**Kick-off: collaborative six-axis robot arm for parcel depots**

The national post is going to tender for a six-axis arm that lifts trays and parcels from a conveyor into roll cages. It works beside the sorting staff, without a fence. We plan for 300 arms a year. It is a middle-priced product: bids are compared on price, but only after the acceptance tests are passed.

**Performance**
- It carries 12 kg at the tool face, gripper included.
- Reach is 1,305 mm from shoulder to wrist.
- Each joint runs at 180°/s and turns 180° either way from the upright arm.
- It returns to a taught point within ±0.2 mm. Staff teach it by leading it by hand.
- Duty is one eight-hour shift a day.

**What it meets**
- Existing pedestals have four M10 bolts and two 8 mm pins on a 210 mm circle. The foot, with its cable socket, stays inside a 280 mm square.
- Grippers fit ISO 9409-1-50-4-M6 and use two M12 A-coded plugs.
- Our existing controller cabinet stands apart. It gives 48 V DC for power, separate 24 V DC circuits for control and safety, and 1,000 W averaged over a cycle, all through one cable.

**Site and people**
- Two fitters lift the arm into place, so it weighs 50 kg at most without the cabinet.
- Depots are dusty and get splashed: IP54. Nothing outside may catch on a parcel.
- ISO 10218-1 and ISO/TS 15066 apply. The arm must feel contact with a person, hold its load in a power cut, and not trap a hand between folding links.
- The post repairs its own machines. Its fitters must be able to change any failed joint with hand tools.

We have turning, milling, grinding, sheet-metal work, welding, printing and painting in house or nearby. Regular suppliers cover forgings, castings of every kind, extrusions, mouldings, gears, motors, bearings and electronics.

---

**What 12 kg asks at full stretch**

I split the reach into an 880 mm upper arm and a 415 mm forearm, with 199 mm from J5 to the tool face. Equal links of 650 mm would load the elbow more: 12 × 9.81 × 0.849 = 100 N m from the payload, against 12 × 9.81 × 0.614 = 72 N m now.

With everything level, the payload puts 12 × 9.81 × 1.494 = 176 N m on J2. With the arm's own weight I estimate 333 N m at J2 and 96 N m at J3. The payload gives J5 23 N m, and J4 26 N m at a lever of 223 mm. J1 carries no gravity torque, but has to swing the whole arm.

**Folding past a hand**

Links in one plane are the simplest layout, but the forearm then closes on the upper arm like scissors. A straight upper arm beside the shoulder avoids that, but its whole length would stand about 250 mm to one side of J1.

I choose an S-shaped upper arm. It leaves the shoulder on one side, crosses over the base axis and meets the elbow from the other. The forearm lies 85 mm beside J1. Folded back, it keeps about 60 mm clear of the upper arm as far as 280 mm from the elbow. Nearer the crossing the gap closes, so the controller must stop J3 before the full fold.

**One kind of joint in four sizes**

Six joints of the largest size would be simple to stock. Motor, gear, bearing and brake of that size weigh 5.0 kg, so six would take 30 kg of the 50 before any link, and most of it would hang on J2. I use gear size 40 at J1 and J2, 32 at J3, 20 at J4 and 17 at J5 and J6. All have the same stack round a hollow shaft.

A planetary gear with 3 arcminutes of play would let the tool face move 1,494 × 0.00087 = 1.3 mm. That rules it out, so the gears are strain-wave. At 80 percent efficiency:

- J1 and J2: 4.4 × 100 × 0.8 = 352 N m, rated 345.
- J3: 2.25 × 100 × 0.8 = 180 N m, rated 178.
- J4: 0.64 × 100 × 0.8 = 51 N m, rated 50.
- J5 and J6: 0.48 × 120 × 0.8 = 46 N m, rated 46.

For a moment the motors give 2.5 times as much. I estimate 526 N m at J2 in motion, against a peak rating of 738. At 180°/s, J2 needs 345 × 3.14 / 0.8 = 1,355 W from a 1,400 W motor. One crossed roller bearing per joint takes thrust, radial load and tilt; at J1 and J2 it is 100 × 140 × 16.

**Feeling contact, holding the load**

Motor current is a cheap measure of contact, but gear friction hides it. A fifth of 345 N m is 69 N m, or 46 N at the tool. So a spoked steel ring with strain gauges sits after each gear, and the current is not relied on.

Spring-applied brakes drop when power fails. At J2 the brake holds 5 × 100 = 500 N m, 1.5 times gravity; at J3 it holds 180 N m, 1.9 times. Each joint has one encoder on the motor and one on the output. At 20 bits, an output step is 0.009 mm at the tool face.

**Curved links, sealed openings**

The six links are sand-cast in A356 round cores, heat-treated to T6, machined and painted. Walls are 4.2 to 5 mm. Die casting can't draw a core out of these closed curves, and its dies don't pay at 300 a year. At the upper arm's waist, about 109 mm across with 5 mm walls, even J2's full peak torque gives 738,000 / 40,600 = 18 MPa. The sections with openings are weaker and need a load test.

The openings let a hand and a key reach the bolts inside. Seven moulded PC-ABS covers close them. Their posts are drafted for the mould, and a sponge strip seals each cover's edge. Joint housings are turned from 6061, where heat must flow. Shafts, torque rings and output flanges are 42CrMo4.

Each turning seam has a PTFE band, which drags less than a squeezed O-ring. O-rings close the fixed seats, and lip seals keep the grease in.

**One cable through every joint**

A cable outside would catch parcels, and half a turn each way needs no slip rings. The harness runs through centre tubes with bores of 27 mm at the base down to 13 mm at the wrist, clamped at both ends of each. Half a turn stretches an outer wire in J1 by (π × 3.95)² / (2 × 183²) = 0.23 percent. The wires lie in a loose corkscrew with 1.4 percent of slack or more.

J2 at rated torque and full speed draws 1,355 / 48 = 28 A, before the motor's own losses. J1 can draw the same, and J3 15 A. One circuit for all would exceed the connector's 40 A contacts, so there are three, each fused at 30 A. Logic, torque-off and brakes have 24 V rails of their own.

**Building it and changing a joint**

Each joint is built and calibrated on the bench, then enters its link from the joint's face. Links go on from the base outward, and the harness is drawn through at each step. A dowel clocks each joint, so the bolts needn't. To change one, the fitter opens the covers, unplugs the harness and takes off everything beyond that joint. J1 costs the most time: its plugs are reached from under the foot, so the arm must leave its pedestal.

**Check against the brief**

- **Payload:** not yet shown at the tool face. By my estimate J2 has 12 N m of 345 to spare, which is used up when the load's centre lies 100 mm beyond the face at full stretch. Its torque must be worked out again from weighed links, which may have to get lighter.
- **Reach:** met, 880 + √(415² + 100²) = 1,307 mm with J4 turned 90° and the elbow slightly bent. With J4 at zero and the links in line it is 1,295 mm.
- **Speed:** to be tested with load. At full rated torque J5 and J6 need 46 × 3.14 / 0.8 = 181 W each, and their motors give 180 W. Above 2 m/s at the tool the controller allows no peak torque, so at full stretch J2 has 12 N m to accelerate a lift; the speed it reaches has to be worked out.
- **Range:** missed at J2, J3 and J5. The joints turn ±180°, but J3 meets the upper arm near the full fold, J2 can't hang an 880 mm link from a shoulder 330 mm above the foot and has to stop at ±90°, and with J5 folded back the gripper's plugs can meet the forearm. No cheap change gives these angles, so before we bid I ask the post whether it can do without them.
- **Return to ±0.2 mm, and teaching by hand:** to be tested.
- **Pedestal:** met, but for the hood that the connector still needs. The foot is 234 mm across and the connector's lever reaches 127 mm from the axis, inside 140. Bolts and pins match.
- **Gripper:** met, with M6 threads on a 50 mm circle, a 31.5 mm pilot and two M12 A-coded sockets. 
- **Supply:** 48 V and 24 V met, through one connector. The 1,000 W average is to be tested, since a fast lift takes more for a moment.
- **Mass:** not yet shown, at a specified 47 kg against 50. My sum of the pieces is 46 kg, and I allow 1 kg for harness, plugs, grease and paint; thick cast walls could use up the rest. The first arm must be weighed.
- **IP54:** to be tested.
- **Nothing to catch on:** missed at the tool head, where sockets, plugs and teach buttons stand out, and at the foot's connector. The harness itself is inside. Before release, smooth hoods, not yet drawn, must cover both places, plugs included, and the buttons must be sunk; whether the foot's hood fits the 280 mm square has to be worked out.
- **Safety standards:** not yet shown. Each driver has two channels, but no safety level has been worked out, and contact forces are to be measured.
- **Power cut:** holding is met by the brakes' ratings, 500 N m against 333 at J2; to be tested. That leaves 167 N m to stop a falling arm, so its stopping angle has to be worked out.
- **Trapping:** missed near J3's full fold, where the folded wrist passes about 10 mm beside the forearm, and where J2 lowers the upper arm on to the foot, unless the controller limits all three. Before release, safety-rated limits must stop J2, J3 and J5 while a hand still has room. For J2 I set ±90°, with the upper arm level. It then lies 330 − 98 − 145 = 87 mm above the foot's neck and, at its hub, 153 − 88 = 65 mm to the side, so 109 mm away; ISO 13854 asks 100 mm for a hand. Only the shoulder ring is nearer, at 97 mm, but it is round and its gap never closes. The angles of J3 and J5 have to be worked out against the same standard, and cost range. The model doesn't have these three limits yet.
- **Eight-hour shift:** to be tested for heat. The wrist gear's 10,000 h holds for a load centred 45 mm past the face; at 150 mm I expect about 3,700 h, or 460 shifts. The wrist motors are also worked harder than the others, to fit an 88 mm wrist. Both stay open: I ask the post where its loads are centred, and more life needs a larger wrist.
- **Repair with hand tools:** to be tested with the post's fitters.
- **Price:** not costed; it must be before we bid.

design.py (build123d, millimetres) builds the pieces and their assembly, and ends with product, the parts list, where each made piece names the folder of its shop programs. Its other words: bodies: what moves as one, the first standing still; joins: how the copies of a body hold; joints: a tree, each at 0 in the pose drawn; couples: gears, screws, belts and cables; cables: drawn only; order: each copy with the way it comes from, and how far; show: about six seconds of the product at work; stands: false if it is held, hung or bolted down; mounted: what a wall, door or bench holds; carries: the load of its use; yearly: how many are made in a year; spec: the ratings, loads, sizes and flows of such a product; drives: what moves each axis; tools: tool points with their payload; unit: two parts of one bought reducer or screw. Part 1 of 4:

FILE: design.py
"""Six-axis collaborative arm: 12 kg payload, 1305 mm from shoulder to wrist, 47 kg.

Six cast links with screwed covers carry six hollow joint modules in four sizes.
The controller is a cabinet of its own; the harness ends at the base connector.
"""
import math
from bisect import bisect
from collections import defaultdict
from dataclasses import dataclass
from functools import cache
from itertools import accumulate, dropwhile, groupby, permutations

from build123d import *


# ---------------------------------------------------------------- axes
SHOULDER_HEIGHT = 330  # floor to J2
UPPER_ARM = 880  # J2 to J3
FOREARM = 415  # J3 to J5
FOREARM_OFFSET = 85  # J1 to J4, along J2
WRIST_OFFSET = 100  # J4 to J6, along J5
TOOL_LENGTH = 199  # J5 to the tool face
ELBOW_DIP, FOREARM_ROLL, WRIST_BEND, TOOL_ROLL = 10.5, 58.5, 57.5, 17

# ---------------------------------------------------------------- skin
BASE_SEAM, SHOULDER_SEAM, ELBOW_SEAM, FOREARM_SEAM = 145, 130, -53, 137
WRIST_SEAM, SLEEVE_SEAM, HEAD_SEAM = 58, 133, 163
SHOULDER_RING, ELBOW_RING = (196, 186, 23), (144, 140, 18)  # outside, bore, width
RING_SEAT = 5  # the least length of the spigot that such a ring is bonded on
SEAM = 0.5  # between links that turn on each other
COVER_WALL, COVER_GAP = 3, 0.8
FIT, BOND = 0.03, 0.04  # play of a pilot and of a bonded seat
PRESS, JOURNAL, RUBBER_PRESS = 0.04, 0.01, 0.2  # interference of a hub, of a bearing (k5), and of a seal or bush
NIP, SHIM, SHIM_STEP = 0.03, 0.3, 0.02  # a crossed roller ring is squeezed so much, by a shim that is picked to suit its measured width
LIGHT_NIP = (0.01, 0.01)  # squeeze and shim step of an inner ring under M3 bolts, whose preload the link shim needs
FRICTION_SHIM, WAVE_SPRING = 0.2, 1  # in each bolted face that carries a joint's torque; the fitted height behind the floating bearing
WASHER, SUNK_WASHER, GASKET = 0.5, 0.3, (1, 0.8)  # sealing washers, along the screw; the panel's gasket, free and fitted
MODULE_PLAY, PASTE = 0.12, 0.1  # of a module in its link, and under the skirt of its heat sink; heat paste fills both
COVER_LIP, POST_PILOT = 0.8, 1.5  # the lip that hides a cover's seal; the cones that centre a large cover on its bosses
COVER_SEAL, CAP_SEAL, HATCH_SEAL = (1.8, 0.7), (1.85, 0.65), (COVER_GAP, 0.3)  # sponge strips: fitted thickness and squeeze
SEAT_WEB = 8  # a second ring in a link, round the motor, which takes the module's heat
RIM_FLANGE = (2.5, 6, 18)  # round the shoulder's opening: how far under the rim, thickness, width

# A link's skin runs between two B-splines in its y-z plane. Each row holds one pole of each,
# y, z, y, z; the sections between them are round, unless a fifth number gives the half width.
SHOULDER_SKIN = (
    (88, 145, -88, 145), (88, 176, -88, 176), (85, 198, -93, 225), (88, 214, -83, 288),
    (96, 225, -49, 351), (108, 232, 7, 401), (118, 232, 73, 428), (130, 232, 130, 428))
UPPER_ARM_SKIN = (
    (153, 98, 153, -98, 98), (165, 98, 228, -98, 98), (180, 115, 286, -104, 98), (155, 154, 344, -69, 94),
    (130, 191, 345, 31, 86), (106, 225, 283, 183, 76), (64, 283, 178, 331, 66), (-11, 370, 70, 450, 59),
    (-93, 478, -6, 552, 55), (-151, 589, -53, 643, 54), (-182, 685, -81, 719, 55), (-208, 759, -96, 769, 58),
    (-217, 824, -96, 793, 62), (-199, 885, -86, 805, 66), (-162, 929, -74, 808, 69), (-110, 952, -65, 808, 72),
    (-53, 952, -53, 808, 72))
ELBOW_SKIN = (
    (-120, 72, -120, -72), (-111, 72, -98, -72), (-95, 75, -41, -52), (-77, 81, 11, -14),
    (-62, 94, 42, 36), (-52, 114, 53, 86), (-52, 137, 52, 137))
FOREARM_SKIN = (
    (-52, 137, 52, 137, 52), (-51.5, 165, 51.5, 165, 51.5), (-48, 222, 48, 222, 48), (-43, 280, 43, 280, 43),
    (-40, 322, 40, 326, 40), (-36, 348, 41, 369, 43), (-34, 362, 34, 408, 45), (-35, 369, 7, 457, 45),
    (-39, 370, -17, 461, 45), (-42, 370, -42, 460, 45))
WRIST_SKIN = (
    (58, 45, 58, -45, 45), (54, 45, 40, -45, 45), (49, 46, 4, -39, 41), (45, 50, -30, -29, 37),
    (44, 56, -44, 2, 39), (44, 66, -44, 32, 43), (44, 82, -44, 70, 44), (44, 108, -44, 108, 44),
    (44, 133, -44, 133, 44))

# Cover openings, seen along x: corners y, z, or y, z, radius; and how far they reach each way.
SHOULDER_OPENING = (((62, 440), (55, 345, 50), (-108, 222), (-108, 370), (-20, 440)), 104)
HEEL_OPENING = (((292, -112), (292, 108, 30), (332, 160), (356, 120), (356, -112)), 90)
CROWN_OPENING = (((-99, 964), (-108, 928, 60), (-180, 862, 150), (-205, 800, 6), (-228, 778), (-228, 900), (-160, 964)), 72)
ELBOW_OPENING = (((-74, -74), (-33, -2, 40), (-6, 56, 20), (60, 70), (60, -10), (-10, -74)), 72)
FOREARM_OPENING = (((0, 472), (2, 386, 16), (54, 362), (54, 472)), 54)
CAP_OPENING = (((-56, 81), (-30, 81, 8), (11, 2, 30), (34, -56), (-56, -56)), 54)

# Cover screws: thread, the middle of the boss's face, the way out, and where its web meets the wall.
UP, BACK, FRONT = (0, 0, 1), (0, -1, 0), (0, 1, 0)
SHOULDER_SCREWS = (
    (4, (0, -70, 258), UP, (0, -87, 230)), (4, (46, -49, 275), UP, (64, -57, 256)),
    (4, (33, 53, 403), BACK, (37, 67, 411)), (2.5, (44.7, 44.1, 398.2), (0.5, -0.33, 0.8), (47, 65, 405)))
HEEL_SCREWS = (
    (2.5, (46.3, 300.7, 92), (0.52, 0.79, 0.31), (57, 285, 101)),
    (4, (36, 305, 64), FRONT, (70, 288, 72)), (4, (44, 305, -44), FRONT, (58, 288, -58)))  # the two large pairs
CROWN_SCREWS = (
    (3, (24, -111, 935), BACK, (26, -99, 941)), (4, (33, -189, 851), BACK, (51, -178, 848)),
    (4, (0, -204, 813), BACK, (0, -205, 776)))
ELBOW_SCREWS = ((3, (32, -42, -32), FRONT, (43, -60, -43)), (3, (34, 16, 52), FRONT, (48, 16, 65)))
FOREARM_SCREWS = ((3, (18, 7, 433), FRONT, (28, -4, 443)), (3, (27, 12, 390), FRONT, (42, 3, 383)))
CAP_SCREWS = (
    (2.5, (0, -40.7, 75), BACK, (0, -36.5, 86)), (2.5, (34.2, -3.7, 14.4), (1, -0.09, -0.12), (33.5, 9, 18)),
    (2.5, (0, 22, -38.4), (0, -0.18, -1), (0, 37, -41.5)))  # the rear one

HATCH_TURN, HATCH_Z, HATCH_SIZE, HATCH_CORNER = -19, 210, (74, 54), 9
HATCH_SCREW_TURN, HATCH_SCREW_STEP, HATCH_BOSSES = 39, 16, (44.1, 46.3)  # bosses: radius of the front and the rear pair
SLOT_Z, SLOT_SIZE, SLOT_FLOOR, SLOT_STEP = 284, (36, 5), 41, 43  # floor: the radius at which the bevel begins
LIGHT_RING = (258, 310, 37.5)  # the thicker wall under the slots: from, to, inner radius
ZERO_MARK = (10, 1, 0.5)  # length, width and depth of the ticks at J1 and J2
EDGE_BREAK = 0.3  # milled on the cut edges that a hand meets: the base's pocket and bolt recesses, the forearm's seam
WRIST_SCREW_SEAT = 43.6  # radius of the six countersunk heads round the wrist

# ---------------------------------------------------------------- base
BASE_RADIUS, BASE_RIM, BASE_WAIST, BASE_WALL = 117, 18, (88, 111, 70), 5  # waist: radius, height, blend
FOOT_CIRCLE, FOOT_RECESS, FOOT_HEIGHT, FOOT_BOLT = 210, 17, 32, 10  # four M10 floor bolts
FOOT_PIN, FOOT_PIN_TURNS = 8, (90, 270)  # two H7 holes on that circle take the floor's locating pins
POCKET_FLOOR, POCKET_Z, POCKET_SIZE, POCKET_CORNER = -78, 63, (106, 47), 9
PANEL_THICKNESS = 3
PORTS, PORT_THREAD = ((19, 10), (37, 10), (19, -10), (37, -10)), 10  # on the panel, M10 x 1
PORTS_AT, PANEL_SCREWS = 28, (32, 39)  # four screws stand round the ports
# The connector is a single-lever bulkhead housing for two insert modules of 14.6 x 34, each with three contacts of 40 A and four of 10 A.
CONNECTOR_AT, CONNECTOR_MODULE = -22, (14.6, 34)
CONNECTOR_FLANGE, CONNECTOR_WINDOW, CONNECTOR_SCREWS = (49, 43, 6), (31, 36, 2), (42, 35)  # its screws go through the panel into the base
PANEL_WINDOWS = ((CONNECTOR_AT, (34, 38, 7)), (PORTS_AT, (32, 33, 7)))  # in the pocket's floor
BASE_EARTH = Pos(-75.5, -16, 30) * Rot(180, 0, 90)  # the earth stud, on a boss under the pocket
PLATE_DIAMETER, PLATE_THICKNESS, PLATE_RECESS, PLATE_CIRCLE = 194, 2, 6, 180

# ---------------------------------------------------------------- tool head
WRIST_RADIUS = 44
HEAD_CONE = (167, 190, 36.5)  # from, to, radius at the end
TOOL_FACE, TOOL_CIRCLE, TOOL_PILOT, TOOL_PILOT_DEPTH = 63, 50, 31.5, 9  # ISO 9409-1-50-4-M6, with its pin hole and three more M6
HEAD_ROOM, HEAD_ROOF, HEAD_SPIGOT, HEAD_DOWEL = 60, 184, 3.5, (3, 8)
HEAD_SCREW_CIRCLE, HEAD_SCREW_SEAT, HEAD_SCREW_TURNS = 76, 170, (-25, 25, 155, 205)
SOCKET_FLAT, SOCKET_Z, SOCKET_PITCH = 37, 173, 20  # two M12 A-coded sockets, IEC 61076-2-101
BUTTON_Z, BUTTON_TURNS, BUTTON_SEAT = 171, (168, 182), 41

# ---------------------------------------------------------------- boards
BOARD_THICKNESS, PAD_THICKNESS = 1.6, 0.5
LARGE_DRIVER, SMALL_DRIVER = (92, 16, 60, 6), (56, 10, 43, 3)  # outside, cable hole, screw circle, and how far it lies off the axis toward its plugs
LIGHT_BOARD, TOOL_BOARD = (62, 16, 43, 0), (54, 0, 38, 0)
BOARD_SCREW_TURNS, BOARD_SCREW_HOLE = (90, 200, 340), 2.7
BOARD_NOTCH = (29.5, 9)  # the motor's leads pass a small driver's edge here: radius of its centre, and diameter
LIGHT_STANDOFF, CLAMP_STANDOFF, CLAMP_SPACER = 50, 6, 4  # two long standoffs bring the light board under the forearm's cover
PIN_RELIEF = (14.5, 3)  # the metal under a large driver is cut back for the pins of its plugs: from the axis, depth
PADS = {LARGE_DRIVER: (78, 51), SMALL_DRIVER: (50, 38), TOOL_BOARD: (54, 0)}  # outside and hole
# Plugs, seen from behind the board: angle, radius, and height when mated. One that lies flat has the height of its wires, and the radius at which they leave it.
PLUGS = {
    LARGE_DRIVER: {"power": (254, 44, 4, 66), "motor": (292, 44, 4, 66), "power out": (227, 34, 21), "bus in": (172, 37, 10), "bus out": (150, 15.8, 10),
                   "encoders": (202, 43, 4.3), "brake": (324, 45, 4.3), "torque": (12, 14.5, 4.3)},
    SMALL_DRIVER: {"power": (253, 25.2, 1, 32), "motor": (304, 22, 17.5), "bus in": (166, 14, 7.3), "bus out": (14, 13.5, 7.3),
                   "encoders": (223, 25.5, 4.3), "brake": (312, 14.5, 4.3), "torque": (103, 9.6, 4.3)},
    LIGHT_BOARD: {"power": (5, 24, 21), "bus in": (167, 24, 10), "bus out": (270, 26, 7.3), "J4": (45, 23, 17.5), "J4 bus": (126, 24, 7.3),
                  "J5": (232, 24, 17.5), "J6": (308, 24, 17.5), "tool": (172, 14, 10)},
    TOOL_BOARD: {"power": (40, 21, 10), "bus in": (140, 21, 7.3), "left socket": (238, 19, 4.3), "right socket": (302, 19, 4.3), "buttons": (175, 21, 4.3)}}

# Metric screws: pitch, clearance hole, socket head's diameter, countersunk head's diameter.
PITCH = {2: 0.4, 2.5: 0.45, 3: 0.5, 4: 0.7, 5: 0.8, 6: 1, 10: 1, 12: 1}  # M10 and M12 are fine
CLEAR = {2.5: 2.9, 3: 3.4, 4: 4.5, 5: 5.5, 6: 6.6, 10: 11}
HEAD = {2.5: 4.5, 3: 5.5, 4: 7, 5: 8.5, 6: 10}
HARD_WASHER = {3: (3.2, 7, 0.5), 5: (5.3, 10, 1), 6: (6.4, 12, 1.6)}  # ISO 7089, 300 HV: bore, outside, thickness
TOOTHED_WASHER, LUG_SHEET = 0.5, 0.8  # thicknesses under an earth screw
LUG_BARREL = {3: (5.3, 4.4, 7), 4: (7.5, 6, 9)}  # an upright ring terminal's barrel: from the screw, outside, height
SUNK_HEAD = {2.5: 5.6, 3: 6.72, 4: 8.96}
COVER_GRIP = {2.5: 3.1, 3: 2, 4: 3}  # from a boss to its screw's seat, which is countersunk in M2.5
SEALED_SINK = {d: round(head + 2 * SUNK_WASHER, 2) for d, head in SUNK_HEAD.items()}  # a countersink that takes a sealing washer
GROOVE = {1: (0.75, 1.4), 1.5: (1.15, 2), 2: (1.5, 2.65)}  # by an O-ring's cord: the height that it is squeezed to, and the groove's width


# ---------------------------------------------------------------- joint modules
@dataclass(frozen=True)
class Module:
    """One size of joint module. z runs from the driver board to the output; z = 0 is the face that seats on the link."""
    size: int  # of the strain-wave gear
    ratio: int
    ring: tuple  # ring gear: outside, screw circle, width, thread, screws
    cup: tuple  # flexspline: outside, length of the gear, width of the wave generator
    boss: tuple  # its boss: outside, screw circle, thickness, thread, z of its face, screws
    roller: tuple  # crossed roller bearing: bore, outside, width, z of its rear face
    body: float  # the pilot that enters the link
    lip: float  # of the gear housing, on the ring gear
    flange: tuple  # outside, screw circle, thread, places, length of the bolts
    cap: tuple  # bearing cap: rim, height; its seal's outside and width
    output: tuple  # output flange: outside, screw circle, thread, thickness, pilot; the link's floor, length of the bolts
    sensor: tuple  # inner radius of the rim, width of windows, width of spokes
    motor: tuple  # stator outside, length, end turns, rotor outside, outside of the housing
    ball: tuple  # rotor bearings: bore, outside, width
    shaft_seal: tuple  # outside, width
    shield: tuple  # thickness, thread of its radial screws
    brake: tuple  # outside, length, screw circle, thread, length of the screws
    tube: tuple  # centre tube: outside, bore, outside of its bearing
    tube_seal: tuple  # outside, width
    encoder: float  # outside of both rings
    driver: tuple
    seam: tuple  # PTFE band in the seam: thickness, width of its groove
    dowel: tuple  # one clocks the module in its link, one the next link on its output
    wire: float  # of the motor's leads
    sink: tuple  # encoder housing: outside, and that of its skirt
    web: float  # how deep the second ring of its link ends
    clamp: tuple
    earth: int  # thread of the earth stud on its output
    nip: tuple = (NIP, SHIM_STEP)  # of the crossed roller's inner ring: squeeze, and the step of its shims

    @property
    def ring_z(self):
        """Rear face of the ring gear; the motor housing begins here."""
        return self.boss[4] - self.cup[1]

    @property
    def wall_z(self):
        """Inner face of the motor housing's front wall, which holds seal, wave spring and floating bearing."""
        return self.ring_z - self.shaft_seal[1] - 1 - WAVE_SPRING - self.ball[2]

    @property
    def shield_z(self):
        return self.wall_z - self.motor[1] - 1

    @property
    def fixed_z(self):
        """Rear face of the fixed bearing."""
        return self.shield_z - 1 - self.ball[2]

    @property
    def brake_z(self):
        return self.shield_z - self.shield[0]

    @property
    def encoder_z(self):
        return self.brake_z - self.brake[1]

    @property
    def rear_z(self):
        return self.encoder_z - 2 * ENCODER_ROOM - ENCODER_WALL

    @property
    def board_z(self):
        """The driver board's face that carries the parts."""
        return self.rear_z - PAD_THICKNESS - BOARD_THICKNESS

    @property
    def front_z(self):
        """Front face of the crossed roller bearing."""
        return self.roller[3] + self.roller[2]

    @property
    def web_z(self):
        return self.boss[4] + self.boss[2] + (2 if self.boss[3] < 4 else 0)

    @property
    def output_z(self):
        return self.front_z + self.output[3]


ENCODER_RING, ENCODER_GAP, ENCODER_WALL, TUBE_BEARING = 3.5, 0.5, 5, 4  # the wall parts the two encoders, and holds their heads
ENCODER_ROOM = ENCODER_RING + 2 * ENCODER_GAP
SKIRT_PLAY, PILOT_HEIGHT, BACK_FACE = 0.5, 3, 1.5
# Harness clamps: outside of the bush, hole for the wires, eye, screw circle, width of the arms.
LARGE_CLAMP, SMALL_CLAMP = (16, 12, 20, 42, 8), (10, 7.5, 13, 25, 6)
S40 = Module(
    40, 100, ring=(135, 120, 24, 6, 12), cup=(103, 53, 16), boss=(61, 52, 8, 6, 6, 14), roller=(100, 140, 16, 4), body=138, lip=6,
    flange=(165, 152, 6, 16, 35), cap=(5, 8, 125, 5), output=(110, 88, 6, 12, 60, 9, 35), sensor=(38, 6, 9),
    motor=(115, 47, 5.5, 78, 122), ball=(40, 50, 6), shaft_seal=(50, 4), shield=(10, 4), brake=(94, 17, 84, 4, 30),
    tube=(30, 27, 37), tube_seal=(40, 4), encoder=50, driver=LARGE_DRIVER, seam=(1.5, 2.65), dowel=(5, 12), wire=3.2,
    sink=(94, 104), web=75, clamp=LARGE_CLAMP, earth=4)
S32 = Module(
    32, 100, ring=(110, 100, 20, 5, 12), cup=(83, 44, 14), boss=(50, 42, 6, 5, 3, 14), roller=(100, 116, 8, 3), body=115, lip=3,
    flange=(134, 124, 4, 16, 25), cap=(4, 6, 113, 4), output=(105, 90, 5, 9, 60, 8, 25), sensor=(40, 12, 7),
    motor=(94, 35, 4.5, 66, 101), ball=(35, 44, 5), shaft_seal=(45, 4), shield=(8, 3), brake=(68, 13, 60, 3, 25),
    tube=(25, 22, 32), tube_seal=(35, 4), encoder=45, driver=LARGE_DRIVER, seam=(1.5, 2.65), dowel=(4, 10), wire=2.4,
    sink=(78, 78), web=52, clamp=LARGE_CLAMP, earth=3)
S20 = Module(
    20, 100, ring=(70, 62, 10, 3, 16), cup=(52, 26, 8), boss=(30, 24.5, 4, 4, 2, 10), roller=(50, 80, 13, 3), body=74, lip=5,
    flange=(96, 87, 3, 16, 30), cap=(5, 8, 70, 4), output=(60, 44, 3, 9, 33, 8, 25), sensor=(19, 3, 4.5),
    motor=(68, 23, 2.5, 42, 73), ball=(25, 32, 4), shaft_seal=(32, 4), shield=(7, 2.5), brake=(56, 13, 49, 2.5, 25),
    tube=(17, 15, 23), tube_seal=(25, 3), encoder=37, driver=SMALL_DRIVER, seam=(1, 2), dowel=(3, 8), wire=1.1,
    sink=(56, 64), web=36, clamp=SMALL_CLAMP, earth=0, nip=LIGHT_NIP)
S17 = Module(
    17, 120, ring=(60, 54, 8, 3, 12), cup=(44, 24, 7), boss=(27, 22.5, 3, 3, 2, 12), roller=(50, 66, 8, 3), body=65, lip=3,
    flange=(80, 72, 3, 12, 20), cap=(3, 6, 63, 4), output=(55, 43, 3, 7, 32, 6, 20), sensor=(18.5, 3, 3.5),
    motor=(60, 19, 2.5, 36, 65), ball=(20, 27, 4), shaft_seal=(26, 3), shield=(7, 2.5), brake=(50, 12, 43, 2.5, 25),
    tube=(15, 13, 21), tube_seal=(21, 3), encoder=33, driver=SMALL_DRIVER, seam=(1, 2), dowel=(3, 8), wire=1.1,
    sink=(50, 58), web=0, clamp=SMALL_CLAMP, earth=3, nip=LIGHT_NIP)

# ---------------------------------------------------------------- where links and modules lie
UPPER = Pos(0, 0, SHOULDER_HEIGHT)
ELBOW = UPPER * Pos(0, FOREARM_OFFSET, UPPER_ARM) * Rot(0, -90 - ELBOW_DIP, 0)
FORE = ELBOW * Rot(0, 0, FOREARM_ROLL)
WRIST = FORE * Pos(0, -WRIST_OFFSET, FOREARM) * Rot(0, -WRIST_BEND, 0)
TOOL = WRIST * Rot(0, 0, TOOL_ROLL)
ALONG_Y, DOWNWARD, HALF_TURN = Rot(-90, 0, 0), Rot(180, 0, 0), Rot(0, 0, 180)


@dataclass(frozen=True, eq=False)
class End:
    """Where a link meets a module: the module's frame in the link's own, and the z at which the link's skin ends."""
    module: Module
    at: Location
    skin: float
    ring: tuple = None


NECKS = (37, 10, 22, 0, 12, 6)  # from each seam to the face that the module seats on
J1_SEAT = End(S40, Pos(0, 0, BASE_SEAM + NECKS[0]), -NECKS[0])
J1_HUB = End(S40, J1_SEAT.at, -NECKS[0])
J2_SEAT = End(S40, Pos(0, SHOULDER_SEAM + NECKS[1], SHOULDER_HEIGHT) * ALONG_Y * HALF_TURN, -NECKS[1])
J2_HUB = End(S40, Pos(0, SHOULDER_SEAM + NECKS[1], 0) * ALONG_Y * HALF_TURN, SHOULDER_RING[2] - NECKS[1], SHOULDER_RING)
J3_SEAT = End(S32, Pos(0, ELBOW_SEAM + NECKS[2], UPPER_ARM) * ALONG_Y * HALF_TURN, -NECKS[2])
J3_HUB = End(S32, Pos(0, ELBOW_SEAM + NECKS[2] - FOREARM_OFFSET, 0) * ALONG_Y * HALF_TURN, ELBOW_RING[2] - NECKS[2], ELBOW_RING)
J4_SEAT = End(S20, Pos(0, 0, FOREARM_SEAM - NECKS[3]) * DOWNWARD, -NECKS[3])
J4_HUB = End(S20, J4_SEAT.at, -NECKS[3])
J5_SEAT = End(S17, Pos(0, WRIST_SEAM + NECKS[4], 0) * ALONG_Y, -NECKS[4])
J5_HUB = End(S17, Pos(0, WRIST_SEAM + NECKS[4] - WRIST_OFFSET, FOREARM) * ALONG_Y, -NECKS[4])
J6_SEAT = End(S17, Pos(0, 0, SLEEVE_SEAM + NECKS[5]), -NECKS[5])
J6_HUB = End(S17, J6_SEAT.at, -NECKS[5])


# ================================================================ features that many pieces share
def chamfered(outline):
    """The corners r, z of a turned outline; a third number breaks that corner by so much."""
    corners = []
    for k, (r, z, *size) in enumerate(outline):
        for other in (outline[k - 1], outline[(k + 1) % len(outline)]) if size else ():
            length = math.dist((r, z), other[:2])
            corners.append((r + (other[0] - r) * size[0] / length, z + (other[1] - z) * size[0] / length))
        corners += [] if size else [(r, z)]
    return corners


def turned(outline):
    """The solid that an outline r, z sweeps about z."""
    with BuildPart() as part:
        with BuildSketch(Plane.XZ):
            Polygon(*chamfered(outline), align=None)
        revolve(axis=Axis.Z)
    return part.part


def band(bore, outside, z0, z1):
    """The outline of a plain ring."""
    return [(bore / 2, z0), (outside / 2, z0), (outside / 2, z1), (bore / 2, z1)]


def circle_of(diameter, turns, z, side=1):
    """Places on a screw circle; side -1 looks to the rear."""
    return [Rot(0, 0, a) * Pos(diameter / 2, 0, z) * Rot(90 - 90 * side, 0, 0) for a in turns]


def radially(radius, turns, z):
    """Places that look outward from the axis."""
    return [Rot(0, 0, a) * Pos(radius, 0, z) * Rot(0, 90, 0) for a in turns]


def evenly(count, start=0):
    return [start + 360 * k / count for k in range(count)]


@dataclass
class Holes:
    """Like holes. Each place lies in a mouth and looks out of it."""
    places: list
    d: float
    depth: float
    kind: str = "drill"  # or "tap", "ream", "flat"
    blind: bool = False
    sink: float = 0  # diameter of a countersink
    above: float = 0  # how far a slanted or round face rises round the mouth

    @property
    def drilled(self):
        """Depth of the full diameter that the drill leaves."""
        return self.depth + (self.blind and {"tap": 2 * PITCH.get(self.d, 0), "ream": 1}.get(self.kind, 0))

    @property
    def core(self):
        return {"tap": self.d - PITCH.get(self.d, 0), "ream": self.d - 0.2}.get(self.kind, self.d)

    def cutters(self):
        r, top = self.d / 2, max(self.sink, self.d) / 2
        wall = [(top, 0), (r, r - top)] if self.sink else [(r, 0)]
        foot = [(self.core / 2, -self.depth), (self.core / 2, -self.drilled)] if self.drilled > self.depth else []
        mouth = [(0, self.above), (top, self.above)] if self.above else [(0, 0)]
        cutter = turned([*mouth, *wall, (r, -self.depth), *foot, (0, -self.drilled)])
        return [cutter.moved(place) for place in self.places]


def tight(d):
    """The reamed hole that a dowel is pressed into."""
    return d - (0.01 if d < 4 else 0.02)


def loose(d):
    """The reamed hole that a dowel slides into."""
    return d + 0.02


def turned_piece(outline, patterns=()):
    """A turned piece with its holes."""
    with BuildPart() as part:
        with BuildSketch(Plane.XZ):
            Polygon(*chamfered(outline), align=None)
        revolve(axis=Axis.Z)
        for holes in patterns:
            add(holes.cutters(), mode=Mode.SUBTRACT)
    return part.part


# ================================================================ the skin
def spline_at(poles, t):
    """De Boor's rule for a clamped cubic B-spline with even knots."""
    spans = len(poles) - 3
    knots = [0] * 3 + [k / spans for k in range(spans + 1)] + [1] * 3
    i = min(int(t * spans), spans - 1)
    rows = list(poles[i:i + 4])
    for level in (1, 2, 3):
        for k in range(3, level - 1, -1):
            w = (t - knots[i + k]) / (knots[i + k + 4 - level] - knots[i + k])
            rows[k] = [(1 - w) * a + w * b for a, b in zip(rows[k - 1], rows[k])]
    return rows[3]


def section(poles, t, wall):
    """The link's outline at t, drawn in by a wall."""
    row, before, after = (spline_at(poles, min(max(t + step, 0), 1)) for step in (0, -1e-4, 1e-4))
    ends = [Vector(0, *row[k:k + 2]) for k in (0, 2)]
    across = (ends[0] - ends[1]).normalized()
    for k, inward in ((0, -1), (1, 1)):
        normal = Vector(0, before[2 * k + 1] - after[2 * k + 1], after[2 * k] - before[2 * k]).normalized()
        ends[k] += normal * wall * inward * math.copysign(1, normal.dot(across))
    span = ends[0] - ends[1]
    width = row[4] - wall if len(row) > 4 else math.dist(row[:2], row[2:]) / 2 - wall
    circle = [(1, 0), (1, 1), (0, 1), (-1, 1), (-1, 0)]
    middle = (ends[0] + ends[1]) / 2
    return Wire([
        Edge.make_bspline([middle + span / 2 * (u * side) + Vector(width * v * side, 0, 0) for u, v in circle],
                          [0, 0, 0, 0.5, 0.5, 1, 1, 1], 2, [1, 0.5 ** 0.5, 1, 0.5 ** 0.5, 1]) for side in (1, -1)])


@cache
def skin(poles, wall=0):
    """A link's outer body, or with a wall the room inside it."""
    rows = [spline_at(poles, k / 2000)[:4] for k in range(2001)]
    run = [0, *accumulate(map(math.dist, rows, rows[1:]))]
    count = 8 * (len(poles) - 3)
    steps = [0, *(bisect(run, run[-1] * k / count) / 2000 for k in range(1, count)), 1]
    return Solid.make_loft([section(poles, t, wall) for t in steps])


# ================================================================ covers and castings
@dataclass(frozen=True, eq=False)
class Cover:
    """A piece of a link's skin: the opening that it closes, its screws, the way it leaves its mould, its turn about z, and its seal."""
    opening: tuple
    screws: tuple
    way: tuple
    turn: float = 0
    seal: tuple = COVER_SEAL
    off: tuple = None  # the way it comes off, if the first would shear its seal

    def centres(self, d, at):
        """Whether the post at a boss ends in a cone."""
        return d == 4 and Plane(at).z_dir.dot(Vector(self.way)) > 0.99

    def bosses(self):
        """Thread, place and root of each boss, on both sides."""
        return [(d, Rot(0, 0, self.turn) * Plane((side * x, y, z), z_dir=(side * way[0], *way[1:])).location,
                 Vector(side * root[0], *root[1:]).rotate(Axis.Z, self.turn))
                for d, (x, y, z), way, root in self.screws for side in ((1, -1) if x else (1,))]


@dataclass(frozen=True, eq=False)
class Link:
    """A cored casting: its skin and wall, the modules that it seats, the outputs that it is bolted to, and its covers."""
    skin: tuple
    wall: float
    seats: tuple
    hubs: tuple
    covers: tuple


HATCH_WAY = (math.sin(math.radians(HATCH_SCREW_TURN)), -math.cos(math.radians(HATCH_SCREW_TURN)), 0)
HATCH_SCREWS = tuple(
    (2.5, (r * HATCH_WAY[0], r * HATCH_WAY[1], HATCH_Z + side * HATCH_SCREW_STEP), HATCH_WAY,
     ((r - 1.2 - side / 2) * HATCH_WAY[0], (r - 1.2 - side / 2) * HATCH_WAY[1], HATCH_Z + side * (HATCH_SIZE[1] / 2 + 6))) for side, r in zip((1, -1), HATCH_BOSSES))
SHOULDER_COVER = Cover(SHOULDER_OPENING, SHOULDER_SCREWS, UP, off=(0, -0.7, 1))
HEEL_COVER = Cover(HEEL_OPENING, HEEL_SCREWS, FRONT)
CROWN_COVER = Cover(CROWN_OPENING, CROWN_SCREWS, BACK)
ELBOW_COVER = Cover(ELBOW_OPENING, ELBOW_SCREWS, FRONT)
FOREARM_COVER = Cover(FOREARM_OPENING, FOREARM_SCREWS, FRONT)
HATCH = Cover(None, HATCH_SCREWS, BACK, HATCH_TURN, HATCH_SEAL)
WRIST_CAP = Cover(CAP_OPENING, CAP_SCREWS, (0, -1, -1), seal=CAP_SEAL)
SHOULDER_LINK = Link(SHOULDER_SKIN, 4.5, (J2_SEAT,), (J1_HUB,), (SHOULDER_COVER,))
UPPER_LINK = Link(UPPER_ARM_SKIN, 5, (J3_SEAT,), (J2_HUB,), (HEEL_COVER, CROWN_COVER))
ELBOW_LINK = Link(ELBOW_SKIN, 4.5, (), (J3_HUB, J4_HUB), (ELBOW_COVER,))
FORE_LINK = Link(FOREARM_SKIN, 4.2, (J4_SEAT,), (J5_HUB,), (FOREARM_COVER, HATCH))
WRIST_LINK = Link(WRIST_SKIN, 4.2, (J5_SEAT, J6_SEAT), (), (WRIST_CAP,))


@cache
def opening(cover, gap=0):
    """All that a cover takes out of the skin, less a gap. The sides have the casting's draft."""
    with BuildPart() as part:
        if cover is HATCH:
            for depth, wider, higher in ((20, -11, -2), (55, 21, 2)):
                with BuildSketch(Plane.XZ.rotated((0, 0, cover.turn)).offset(depth)):
                    with Locations((0, HATCH_Z)):
                        RectangleRounded(HATCH_SIZE[0] + wider - 2 * gap, HATCH_SIZE[1] + higher - 2 * gap, HATCH_CORNER - gap)
            loft(ruled=True)
        else:
            corners, reach = cover.opening
            with BuildSketch(Plane.YZ) as outline:
                Polygon(*[corner[:2] for corner in corners], align=None)
                for y, z, *radius in corners:
                    if radius:
                        fillet(outline.vertices().sort_by_distance((y, z, 0))[0], radius[0])
                if gap:
                    offset(amount=-gap, kind=Kind.INTERSECTION)
            extrude(amount=reach, taper=1.5)
            mirror(about=Plane.YZ)
    return part.part


def mount_turns(m):
    """Angles on a module's two screw circles: bolts that join the links, and screws that keep the module together."""
    turns = evenly(m.flange[3], 45)
    keepers = turns[::len(turns) // 4]
    return [a for a in turns if a not in keepers], keepers


def seat_thread(m):
    return m.flange[4] - m.front_z - m.cap[0] + 1.5 * PITCH[m.flange[2]]


def seat_depth(end):
    """Depth of the solid end that takes a module's bolts."""
    m = end.module
    return max(math.ceil(seat_thread(m) + 2 * PITCH[m.flange[2]] + 3), 5 - end.skin)


def bore_depth(end):
    """The pilot bore runs through the solid end, and on through the ring round the motor."""
    return max(seat_depth(end), end.module.web) + 0.5


def seat_web(end):
    m = end.module
    return turned(band(0, 1.5 * m.flange[0], -m.web, SEAT_WEB - m.web)).moved(end.at)


def seat_dowel(m):
    """Where the dowel stands that clocks a module in its link, between two bolts."""
    return circle_of(m.flange[1], [sum(evenly(m.flange[3], 45)[:2]) / 2], 0)[0]


def seat_holes(end):
    m = end.module
    places = [end.at * p for p in circle_of(m.flange[1], mount_turns(m)[0], 0)]
    return [Holes(places, m.flange[2], seat_thread(m), "tap", blind=True),
            Holes([end.at * seat_dowel(m)], loose(m.dowel[0]), m.dowel[1] / 2 + 0.5, "ream", blind=True)]


def hub_dowel(end):
    """Where the dowel that clocks a link enters its floor; x runs outward."""
    m = end.module
    return end.at * circle_of(m.output[1], mount_turns(m)[1][:1], m.output_z, -1)[0]


def hub_holes(end):
    """For the bolts and the dowel. The upper arm has a slot for its dowel."""
    m = end.module
    bolts = Holes([end.at * p for p in circle_of(m.output[1], mount_turns(m)[0], m.output_z, -1)], CLEAR[m.output[2]], m.output[5])
    return [bolts] if end is J2_HUB else [bolts, Holes([hub_dowel(end)], loose(m.dowel[0]), m.output[5], "ream")]


def hub_start(end):
    """Where a link's skirt begins."""
    return min(1, end.skin - RING_SEAT) if end.ring else end.skin + SEAM


def back_face_radius(m):
    return (m.output[1] + HARD_WASHER[m.output[2]][1]) / 2 + 0.5


def skirt_bores(end):
    """Radius of each step in a skirt, and the z at which it ends. The elbow's skin draws in, so past the bearing cap its bore clears only the bolts' heads."""
    m, skirt = end.module, (end.module.flange[0] + SKIRT_PLAY) / 2
    heads = (m.flange[1] + HEAD[m.flange[2]]) / 2 + SEAM
    return [(skirt, m.front_z + m.cap[0] + SEAM), (heads, m.output_z)] if end is J3_HUB else [(skirt, m.output_z)]


def hub_bore(end):
    """What is machined out of a link for a module's output: skirt, pilot bore and the seat of the bolts' heads."""
    m, start = end.module, hub_start(end)
    ((skirt, depth), *narrower), pilot, top = skirt_bores(end), m.output[4] / 2, m.output_z + m.output[5]
    rim, step = m.flange[0] / 2 + 20, [(r, z) for r, floor in narrower for z in (depth, floor)]
    return [(0, start - 5), (rim, start - 5), (rim, start), (skirt, start, 0.5), (skirt, depth), *step, (pilot, m.output_z, 0.5),
            (pilot, top), (back_face_radius(m), top), (back_face_radius(m), top + BACK_FACE + 1), (0, top + BACK_FACE + 1)]


def seat_bore(end):
    r, depth = end.module.body / 2, bore_depth(end)
    return [(0, 0), (r + 0.5, 0), (r, -0.5), (r, -depth), (0, -depth)]


def rod(start, end, diameter):
    return Solid.make_cylinder(diameter / 2, (end - start).length, Plane(start, z_dir=end - start))


def cover_post(cover, d, at, play=0):
    """What stands under a cover round a screw: a low pad, a drafted post, or across the mould's pull a post with a web to the skin."""
    r, pull = HEAD[d] / 2 + 2.2 + play, Plane(at).to_local_coords(at.position + Vector(cover.way))
    with BuildPart() as part:
        if d < 3:
            Cone(r - 0.9, r + 4, 3, align=(Align.CENTER, Align.CENTER, Align.MIN))
        elif pull.Z > 0.99:
            Cone(r, r + 1.2, 70, align=(Align.CENTER, Align.CENTER, Align.MIN))
        else:
            with BuildSketch():
                Circle(r)
                with Locations(Rot(0, 0, math.degrees(math.atan2(-pull.X, pull.Y)))):
                    Polygon((r - 0.01, 0), (r + 0.6, 20), (-r - 0.6, 20), (0.01 - r, 0), align=None)
            extrude(amount=40, taper=-1)
    return part.part.moved(at)


def cover_pin(d, at, start=-2):
    """A screw's hole in a cover, with its drafted counterbore."""
    hole, grip = CLEAR[d] / 2, COVER_GRIP[d]
    r, sink = (SEALED_SINK[d] / 2, (SEALED_SINK[d] - CLEAR[d]) / 2) if d < 3 else (HEAD[d] / 2 + 0.4, 0)
    return turned([(0, start), (hole, start), (hole, grip - sink), (r, grip), (r + 3, grip + 240), (0, grip + 240)]).moved(at)


BOSS_SINK, BOSS_RADIUS = 9, 1.3  # the radius in thread diameters


def cover_holes(link):
    """The bosses that centre a cover are countersunk. The upper arm's threads go right through."""
    bosses = [((d, cover.centres(d, at)), at) for cover in link.covers for d, at, _ in cover.bosses()]
    return [Holes([at for like, at in bosses if like == (d, cone)], d, 4 * d + 2 if link is UPPER_LINK else 2 * d + 3 * PITCH[d], "tap", blind=True, sink=BOSS_SINK * cone)
            for d, cone in sorted({like for like, _ in bosses})]


WRIST_SCREW_Z = S17.shield_z - S17.shield[0] / 2 + 1  # in the module's frame
WRIST_BAND = 12  # the inner ring that carries these screws
WRIST_BORE = WRIST_SCREW_Z - 5  # both seats are bored past their motors, which the cast wall could touch
WRIST_SCREW_TURNS = evenly(6, 30)
WRIST_EARTH = J6_SEAT.at * circle_of(73, [300], WRIST_SCREW_Z - 4, -1)[0] * Rot(0, 0, 90)  # an earth stud in that ring, under the cap


def rim_flange():
    """It stands in from the edge of the shoulder's opening, and closes the open shell as far as J1's bolts and J2's motor allow."""
    under, thickness, width = RIM_FLANGE
    with BuildPart() as part:
        add(opening(SHOULDER_COVER, -under - thickness))
        add(opening(SHOULDER_COVER, -under), mode=Mode.SUBTRACT)
        add(skin(SHOULDER_SKIN, SHOULDER_LINK.wall + width), mode=Mode.SUBTRACT)
        add(turned(band(0, S40.body - 4, S40.rear_z, 0)).moved(J2_SEAT.at), mode=Mode.SUBTRACT)
    return part.part


@cache
def link_room(link, stock=0, fuller=0):
    """The hollow that the core leaves, less the solid ends, the rings and the covers' bosses; for the core, with stock on the covers' rims and a fuller wall along them."""
    with BuildPart() as room:
        add(skin(link.skin, link.wall))
        for end in link.seats:
            add(turned(band(0, end.module.flange[0] + 40, -seat_depth(end), 5)).moved(end.at), mode=Mode.SUBTRACT)
            if end.module.web:
                add(seat_web(end), mode=Mode.SUBTRACT)
        for end in link.hubs:
            m = end.module
            add(turned(band(0, m.flange[0] + 24, end.skin - 5, m.output_z + m.output[5] + BACK_FACE)).moved(end.at), mode=Mode.SUBTRACT)
        if link is SHOULDER_LINK:
            add(rim_flange(), mode=Mode.SUBTRACT)
        if link is FORE_LINK:
            z0, z1, r = LIGHT_RING
            add(turned([(52, z0 - 24), (r, z0), (r - 4, z1), (52, z1 + 30)]), mode=Mode.SUBTRACT)
        if link is WRIST_LINK:
            r, z = S17.body / 2 - 2, WRIST_SCREW_Z
            add(turned([(r, z - 4), (46, z - 4), (46, z + WRIST_BAND + 4), (r, z + WRIST_BAND - 4)]).moved(J6_SEAT.at), mode=Mode.SUBTRACT)
        for cover in link.covers:
            if fuller:
                add(opening(cover, -2) - skin(link.skin, link.wall + fuller), mode=Mode.SUBTRACT)
            add(opening(cover, stock))
            if stock and cover is HATCH:  # its rim is steep, and has stock only as deep as the seal lies
                add(opening(cover) & skin(link.skin, COVER_WALL + 0.1))
            if stock and cover is WRIST_CAP:  # no cutter reaches behind its side bosses
                add([opening(cover) & skin(link.skin, COVER_WALL - 1) & at * Box(24, 24, 12, mode=Mode.PRIVATE) for _, at, _ in cover.bosses() if at.position.X])
            for d, at, root in cover.bosses():
                with BuildPart(mode=Mode.PRIVATE) as boss:
                    add(rod((at * Pos(0, 0, -1.1 * d)).position, root, 1.7 * d))
                    if cover is HATCH:  # its webs pass under the rim's cutter
                        add(skin(link.skin, link.wall - 0.5), mode=Mode.INTERSECT)
                    with Locations(at):
                        Cylinder(BOSS_RADIUS * d, (4 if link is SHOULDER_LINK and cover.centres(d, at) else 2) * d, align=(Align.CENTER, Align.CENTER, Align.MAX))
                    add(skin(link.skin, COVER_WALL + 0.2), mode=Mode.INTERSECT)
                    add(cover_post(cover, d, at, 0.5), mode=Mode.SUBTRACT)
                add(boss.part, mode=Mode.SUBTRACT)
    return room.part

def cast_link(link):
    """A link with its necks, bores and screw holes."""
    with BuildPart() as part:
        add(skin(link.skin))
        add(link_room(link), mode=Mode.SUBTRACT)
        for end in link.seats:
            if end.skin:
                add(turned(band(0, end.module.flange[0] - 1, end.skin - 1, 0)).moved(end.at))
            add(turned(seat_bore(end)).moved(end.at), mode=Mode.SUBTRACT)
        for end in link.hubs:
            if end.ring:
                add(turned(band(0, end.ring[1] - BOND, hub_start(end), end.skin + 1)).moved(end.at))
            add(turned(hub_bore(end)).moved(end.at), mode=Mode.SUBTRACT)
        for holes in cover_holes(link) + [h for end in link.seats for h in seat_holes(end)] + [h for end in link.hubs for h in hub_holes(end)]:
            add(holes.cutters(), mode=Mode.SUBTRACT)
    return part.part


def zero_mark(place, size=ZERO_MARK):
    """An engraved tick that runs along x, across a seam."""
    length, width, depth = size
    with BuildPart() as part:
        with BuildSketch(Plane(place).offset(-depth)):
            SlotOverall(2 * length, width)
        extrude(amount=depth + 1)
    return part.part


J1_MARK = radially(BASE_WAIST[0], [270], BASE_SEAM)[0]
J2_MARK = radially(SHOULDER_RING[0] / 2, [90], J2_SEAT.skin)[0]  # in the module's frame


@cache
def make_shoulder():
    with BuildPart() as part:
        add(cast_link(SHOULDER_LINK))
        add([zero_mark(J1_MARK), zero_mark(J2_SEAT.at * J2_MARK)], mode=Mode.SUBTRACT)
    return part.part


FIXTURE_CIRCLE, FIXTURE_RECESS = 136, (15, 5)  # three screws hold the upper arm while it is milled
DOWEL_SLOT = (7, loose(S40.dowel[0]))  # it points at J2's pilot, so that the pilot alone centres the arm and the dowel only clocks it


def fixture_holes():
    """Cast recesses in the floor that goes on J2, and the holes through them."""
    places = [J2_HUB.at * p for p in circle_of(FIXTURE_CIRCLE, evenly(3, 30), S40.output_z, -1)]
    depth = FIXTURE_RECESS[1]
    return Holes(places, *FIXTURE_RECESS, "flat", above=3), Holes([p * Pos(0, 0, -depth) for p in places], CLEAR[6], S40.output[5] + BACK_FACE - depth)


@cache
def make_upper_arm():
    with BuildPart() as part:
        add(cast_link(UPPER_LINK))
        for holes in fixture_holes():
            add(holes.cutters(), mode=Mode.SUBTRACT)
        with BuildSketch(Plane(hub_dowel(J2_HUB))):
            SlotOverall(*DOWEL_SLOT)
        extrude(amount=-S40.output[5], mode=Mode.SUBTRACT)
    return part.part


@cache
def make_elbow():
    return cast_link(ELBOW_LINK)


# Three slots lie in line with the hatch
SLOT_PLACES = radially(SLOT_FLOOR, [270 + HATCH_TURN + SLOT_STEP * k + far for far in (0, 180) for k in (-1, 0, 1)], SLOT_Z)


@cache
def make_forearm():
    with BuildPart() as part:
        add(cast_link(FORE_LINK))
        for place in SLOT_PLACES:
            with BuildSketch(Plane(place)) as slot:
                SlotOverall(*SLOT_SIZE)
            extrude(slot.sketch, amount=-10, mode=Mode.SUBTRACT)
            extrude(slot.sketch, amount=6, taper=-45, mode=Mode.SUBTRACT)
    return part.part


def wrist_holes():
    places = [J6_SEAT.at * p for p in radially(WRIST_SCREW_SEAT, WRIST_SCREW_TURNS, WRIST_SCREW_Z)]
    return [Holes(places, CLEAR[3], 13, sink=SEALED_SINK[3], above=1), Holes([WRIST_EARTH], 3, 6, "tap", blind=True)]


@cache
def make_wrist():
    with BuildPart() as part:
        add(cast_link(WRIST_LINK))
        for end in WRIST_LINK.seats:
            add(turned(band(0, S17.body, WRIST_BORE, -seat_depth(end) - 1)).moved(end.at), mode=Mode.SUBTRACT)
        for holes in wrist_holes():
            add(holes.cutters(), mode=Mode.SUBTRACT)
    return part.part


def cover_room(link, cover):
    """The hollow under a cover, with the rebate for its seal."""
    with BuildPart() as room:
        add(skin(link.skin, COVER_WALL))
        if cover.seal[0] > COVER_GAP:
            add(skin(link.skin, COVER_LIP) - opening(cover, cover.seal[0]))
        for d, at, _ in cover.bosses():
            add(cover_post(cover, d, at) & opening(cover, cover.seal[0] + 0.1) if cover is WRIST_CAP else cover_post(cover, d, at), mode=Mode.SUBTRACT)
            if cover.centres(d, at):
                r = (BOSS_SINK - 2 * FIT) / 2
                add(turned([(0, -POST_PILOT), (r - POST_PILOT, -POST_PILOT), (r, 0), (0, 0)]).moved(at), mode=Mode.SUBTRACT)
    return room.part


@cache
def make_cover(link, cover):
    """A cover: the skin inside its opening, with a counterbored post down to each boss."""
    with BuildPart() as part:
        add(skin(link.skin))
        add(opening(cover, COVER_GAP), mode=Mode.INTERSECT)
        add(cover_room(link, cover), mode=Mode.SUBTRACT)
        for d, at, _ in cover.bosses():
            add(cover_pin(d, at), mode=Mode.SUBTRACT)
    return part.part


def seal_depth(cover):
    """How far under the skin a cover's seal begins."""
    return COVER_LIP + 0.05 if cover.seal[0] > COVER_GAP else 0.3


@cache
def make_cover_seal(link, cover):
    """Sponge strip on a cover's edge, at its free thickness. It presses on the casting's milled rim."""
    fitted, squeeze = cover.seal
    with BuildPart() as part:
        add(skin(link.skin, seal_depth(cover)))
        add(opening(cover, -squeeze), mode=Mode.INTERSECT)
        add(opening(cover, fitted), mode=Mode.SUBTRACT)
        add(skin(link.skin, COVER_WALL), mode=Mode.SUBTRACT)
    return part.part


RING_MARK, RING_TICK = J2_MARK * Pos(-SHOULDER_RING[2] / 2, 0, 0), (SHOULDER_RING[2] / 2 + 1, *ZERO_MARK[1:])  # right across the ring


def seam_ring_outline(end):
    (outside, bore, width), z = end.ring, end.skin
    return [(bore / 2, z - width + SEAM), (outside / 2, z - width + SEAM, 0.3), (outside / 2, z, 0.3), (bore / 2, z, 0.5)]


@cache
def make_seam_ring(end):
    with BuildPart() as part:
        add(turned(seam_ring_outline(end)))
        if end is J2_HUB:
            add(zero_mark(RING_MARK, RING_TICK), mode=Mode.SUBTRACT)
    return part.part


LENS_SIZE, LENS_THICKNESS = [size - 0.2 for size in SLOT_SIZE], 3


@cache
def make_lens():
    with BuildPart() as part:
        with BuildSketch():
            SlotOverall(*LENS_SIZE)
        extrude(amount=LENS_THICKNESS)
    return part.part


# ================================================================ base
FOOT_TURNS = evenly(4, 45)
POCKET = Plane((POCKET_FLOOR, 0, POCKET_Z), x_dir=(0, -1, 0), z_dir=(-1, 0, 0))
PANEL_SCREW_PLACES = [Pos(PORTS_AT, 0) * p for p in GridLocations(*PANEL_SCREWS, 2, 2)]
CONNECTOR_SCREW_PLACES = [Pos(CONNECTOR_AT, 0) * p for p in GridLocations(*CONNECTOR_SCREWS, 2, 2)]
PLATE_TURNS = evenly(8, 22.5)
PLATE_BORE, PLATE_LEDGE, PLATE_CORD = PLATE_CIRCLE - 14, 9, 2


def base_body(wall=0, bottom=0, top=BASE_SEAM):
    """The flared bell, or with a wall the room in it."""
    r, z, blend = BASE_WAIST
    with BuildPart() as part:
        with BuildSketch(Plane.XZ) as outline:
            Polygon((0, bottom), (BASE_RADIUS - wall, bottom), (BASE_RADIUS - wall, BASE_RIM), (r - wall, z), (r - wall, top), (0, top), align=None)
            fillet(outline.vertices().sort_by_distance((r - wall, z, 0))[0], blend + wall)
            fillet(outline.vertices().sort_by_distance((BASE_RADIUS - wall, BASE_RIM, 0))[0], 4)
        revolve(axis=Axis.Z)
    return part.part


@cache
def base_room():
    """The base's hollow: it leaves a ledge for the bottom plate, four feet, a ring round J1's motor, and a pad behind the connector pocket with the earth stud's boss."""
    seat = J1_SEAT.at.position.Z
    with BuildPart() as room:
        add(base_body(BASE_WALL, PLATE_RECESS + PLATE_LEDGE, BASE_SEAM - 6))
        add(turned([(0, BASE_SEAM - 7), (76, BASE_SEAM - 7), (73, seat - seat_depth(J1_SEAT)), (0, seat - seat_depth(J1_SEAT))]))
        with PolarLocations(FOOT_CIRCLE / 2, 4, FOOT_TURNS[0]):
            Cone(FOOT_RECESS / 2 + 6, FOOT_RECESS / 2 + 4, 110, align=(Align.CENTER, Align.CENTER, Align.MIN), mode=Mode.SUBTRACT)
        with BuildSketch(POCKET.offset(-6)):
            RectangleRounded(POCKET_SIZE[0] + 10, POCKET_SIZE[1] + 10, POCKET_CORNER + 5)
        extrude(amount=50, mode=Mode.SUBTRACT)
        add([seat_web(J1_SEAT), turned([(0, 1), (4.6, 1), (5, -10), (0, -10)]).moved(BASE_EARTH)], mode=Mode.SUBTRACT)
    return room.part


def pocket_cut():
    with BuildPart() as part:
        with BuildSketch(POCKET):
            RectangleRounded(*POCKET_SIZE, POCKET_CORNER)
        extrude(amount=45)
    return part.part


def plate_seat():
    """What is turned out of the foot: the plate's recess, the rebate for its O-ring, and the opening."""
    (height, width), r, bore = GROOVE[PLATE_CORD], PLATE_DIAMETER / 2 + 0.5, PLATE_BORE / 2
    return [(r, 0), (r, PLATE_RECESS), (bore + width, PLATE_RECESS), (bore + width, PLATE_RECESS + height), (bore, PLATE_RECESS + height),
            (bore, PLATE_RECESS + PLATE_LEDGE + 0.5)]


def base_holes():
    """From below, from above, and in the pocket."""
    return ([Holes(circle_of(PLATE_CIRCLE, PLATE_TURNS, PLATE_RECESS, -1), 3, 5, "tap", blind=True),
             Holes(circle_of(FOOT_CIRCLE, FOOT_TURNS, 0, -1), CLEAR[FOOT_BOLT], FOOT_HEIGHT + 1),
             Holes(circle_of(FOOT_CIRCLE, FOOT_PIN_TURNS, 0, -1), FOOT_PIN, FOOT_PIN, "ream", blind=True),
             Holes([BASE_EARTH * Pos(0, 0, 1)], 10, 1, "flat", above=1), Holes([BASE_EARTH], 4, 7.5, "tap", blind=True, above=1)],
            [Holes(circle_of(FOOT_CIRCLE, FOOT_TURNS, 90), FOOT_RECESS, 90 - FOOT_HEIGHT, "flat")],
            [Holes([POCKET.location * p for p in places], d, 7, "tap") for d, places in ((2.5, PANEL_SCREW_PLACES), (3, CONNECTOR_SCREW_PLACES))])


@cache
def make_base():
    with BuildPart() as part:
        add(base_body())
        add(turned(band(0, S40.flange[0] - 1, J1_SEAT.skin - 1, 0)).moved(J1_SEAT.at))
        add(base_room(), mode=Mode.SUBTRACT)
        add(turned(seat_bore(J1_SEAT)).moved(J1_SEAT.at), mode=Mode.SUBTRACT)
        add(turned([(0, 0), *plate_seat(), (0, plate_seat()[-1][1])]), mode=Mode.SUBTRACT)
        add(pocket_cut(), mode=Mode.SUBTRACT)
        with BuildSketch(POCKET):
            for at, window in PANEL_WINDOWS:
                with Locations((at, 0)):
                    RectangleRounded(*window)
        extrude(amount=-7, mode=Mode.SUBTRACT)
        add(zero_mark(J1_MARK), mode=Mode.SUBTRACT)
        for holes in seat_holes(J1_SEAT) + [h for side in base_holes() for h in side]:
            add(holes.cutters(), mode=Mode.SUBTRACT)
    return part.part


@cache
def make_bottom_plate():
    with BuildPart() as part:
        with BuildSketch():
            Circle(PLATE_DIAMETER / 2)
            with Locations(circle_of(PLATE_CIRCLE, PLATE_TURNS, 0)):
                Circle(CLEAR[3] / 2, mode=Mode.SUBTRACT)
        extrude(amount=PLATE_THICKNESS)
    return part.part


def panel_holes():
    top = Pos(0, 0, PANEL_THICKNESS)
    return [Holes([top * p for p in PANEL_SCREW_PLACES], CLEAR[2.5], PANEL_THICKNESS, sink=SUNK_HEAD[2.5]),
            Holes([top * p for p in CONNECTOR_SCREW_PLACES], CLEAR[3], PANEL_THICKNESS),
            Holes([top * Pos(*port) for port in PORTS], PORT_THREAD, PANEL_THICKNESS, "tap")]


PANEL_SIZE = (POCKET_SIZE[0] - 0.6, POCKET_SIZE[1] - 0.6, POCKET_CORNER)


@cache
def make_connector_panel():
    with BuildPart() as part:
        with BuildSketch():
            RectangleRounded(*PANEL_SIZE)
            with Locations((CONNECTOR_AT, 0)):
                RectangleRounded(*CONNECTOR_WINDOW, mode=Mode.SUBTRACT)
        extrude(amount=PANEL_THICKNESS)
        for holes in panel_holes():
            add(holes.cutters(), mode=Mode.SUBTRACT)
    return part.part


@cache
def make_panel_gasket():
    with BuildPart() as part:
        with BuildSketch():
            RectangleRounded(*PANEL_SIZE)
            for at, window in PANEL_WINDOWS:
                with Locations((at, 0)):
                    RectangleRounded(*window, mode=Mode.SUBTRACT)
            for d, places in ((2.5, PANEL_SCREW_PLACES), (3, CONNECTOR_SCREW_PLACES)):
                with Locations(places):
                    Circle(CLEAR[d] / 2, mode=Mode.SUBTRACT)
        extrude(amount=GASKET[0])
    return part.part


@cache
def make_base_connector():
    """Bulkhead housing with its locking lever, two insert modules, and the earth contact of their frame."""
    (length, width, thickness), pitch, mouth = CONNECTOR_FLANGE, CONNECTOR_MODULE[0] + 0.8, 30
    with BuildPart() as part:
        with BuildSketch():
            RectangleRounded(length, width, 3)
        extrude(amount=thickness)
        with BuildSketch():
            RectangleRounded(35, 39, 3)
            RectangleRounded(46, 20, 3)
        extrude(amount=mouth)
        with BuildSketch():
            RectangleRounded(CONNECTOR_WINDOW[0] - 1, CONNECTOR_WINDOW[1] - 1, CONNECTOR_WINDOW[2])
        extrude(amount=-PANEL_THICKNESS)
        with BuildSketch(Plane.XY.offset(mouth)):
            with GridLocations(pitch, 0, 2, 1):
                RectangleRounded(*CONNECTOR_MODULE, 2)
        extrude(amount=-10, mode=Mode.SUBTRACT)
        with Locations((0, 0, mouth - 7)):
            with GridLocations(pitch, 11, 2, 3):
                Cylinder(2, 8)
            with GridLocations(pitch / 2, 11, 4, 2):
                Cylinder(0.8, 8)
            with Locations((pitch / 2, 0.4 - CONNECTOR_MODULE[1] / 2)):
                Box(5, 1.2, 10)
        with Locations((0, -4, 15)):
            Cylinder(3, 57, rotation=(0, 90, 0))
        with BuildSketch(Plane.YZ) as cheek:
            Polygon((-10, 10), (4, 10), (24, 24), (24, 41), (-19, 45), (-19, 36), (-13, 34), (-12, 28), (-7, 26), align=None)
            fillet(cheek.vertices(), 2)
        for side in (1, -1):
            extrude(cheek.sketch.moved(Pos(side * 26, 0, 0)), amount=1.5, both=True)
        with Locations((0, 22.5, 34)):
            Box(52, 3, 10)
        with Locations((0, 25, 36.5)):
            Box(30, 5, 3)
        with Locations((0, 0, thickness)), GridLocations(*CONNECTOR_SCREWS, 2, 2):
            Hole(CLEAR[3] / 2, thickness)
    return part.part


@cache
def make_port_plug():
    """Blanking plug of a port for air or a spare cable."""
    with BuildPart() as part:
        add(turned([(0, -6), (PORT_THREAD / 2, -6, 0.5), (PORT_THREAD / 2, 0), (6, 0), (6, 1.5, 0.5), (0, 1.5)]))
        with BuildSketch(Plane.XY.offset(1.5)):
            RegularPolygon(2.5, 6, major_radius=False)
        extrude(amount=-4, mode=Mode.SUBTRACT)
    return part.part


# ================================================================ tool head
HEAD_CORD, HEAD_DOWEL_PLACE = 1.5, circle_of(HEAD_SCREW_CIRCLE, [90], HEAD_SEAM)[0]
TOOL_PIN_TURN = 90


def tool_sleeve_outline():
    m, z = S17, J6_SEAT.at.position.Z
    skirt, pilot, start, room = (m.flange[0] + SKIRT_PLAY) / 2, m.output[4] / 2, SLEEVE_SEAM + SEAM, (HEAD_ROOM - FIT) / 2
    return [(skirt, start, 0.5), (WRIST_RADIUS, start, 0.3), (WRIST_RADIUS, HEAD_SEAM, 0.2), (room, HEAD_SEAM), (room, HEAD_SEAM + HEAD_SPIGOT, 0.5),
            (room - 3, HEAD_SEAM + HEAD_SPIGOT), (room - 3, HEAD_SEAM), (pilot, HEAD_SEAM), (pilot, z + m.output_z, 0.5), (skirt, z + m.output_z)]


def tool_sleeve_holes():
    m, (bolts, keepers) = S17, mount_turns(S17)
    return [Holes(circle_of(m.output[1], bolts, HEAD_SEAM), CLEAR[m.output[2]], m.output[5]),
            Holes(circle_of(m.output[1], keepers[:1], HEAD_SEAM), loose(m.dowel[0]), m.output[5], "ream"),
            Holes([HEAD_DOWEL_PLACE], tight(HEAD_DOWEL[0]), m.output[5], "ream"),
            Holes(circle_of(HEAD_SCREW_CIRCLE, HEAD_SCREW_TURNS, HEAD_SEAM), 3, m.output[5], "tap")]


@cache
def make_tool_sleeve():
    return turned_piece(tool_sleeve_outline(), tool_sleeve_holes())


def tool_head_outline():
    z0, z1, r = HEAD_CONE
    floor, room, (height, width) = TOOL_LENGTH - TOOL_PILOT_DEPTH, HEAD_ROOM / 2, GROOVE[HEAD_CORD]
    return [(room, HEAD_SEAM + height, 0.2), (room + width, HEAD_SEAM + height), (room + width, HEAD_SEAM),
            (WRIST_RADIUS, HEAD_SEAM, 0.2), (WRIST_RADIUS, z0), (r, z1), (r - 1, z1 + 1.5), (r - 2.5, z1 + 2.5),
            (TOOL_FACE / 2, z1 + 2.5), (TOOL_FACE / 2, TOOL_LENGTH, 0.8), (TOOL_PILOT / 2, TOOL_LENGTH, 0.5), (TOOL_PILOT / 2, floor),
            (0, floor), (0, HEAD_ROOF), (room, HEAD_ROOF)]
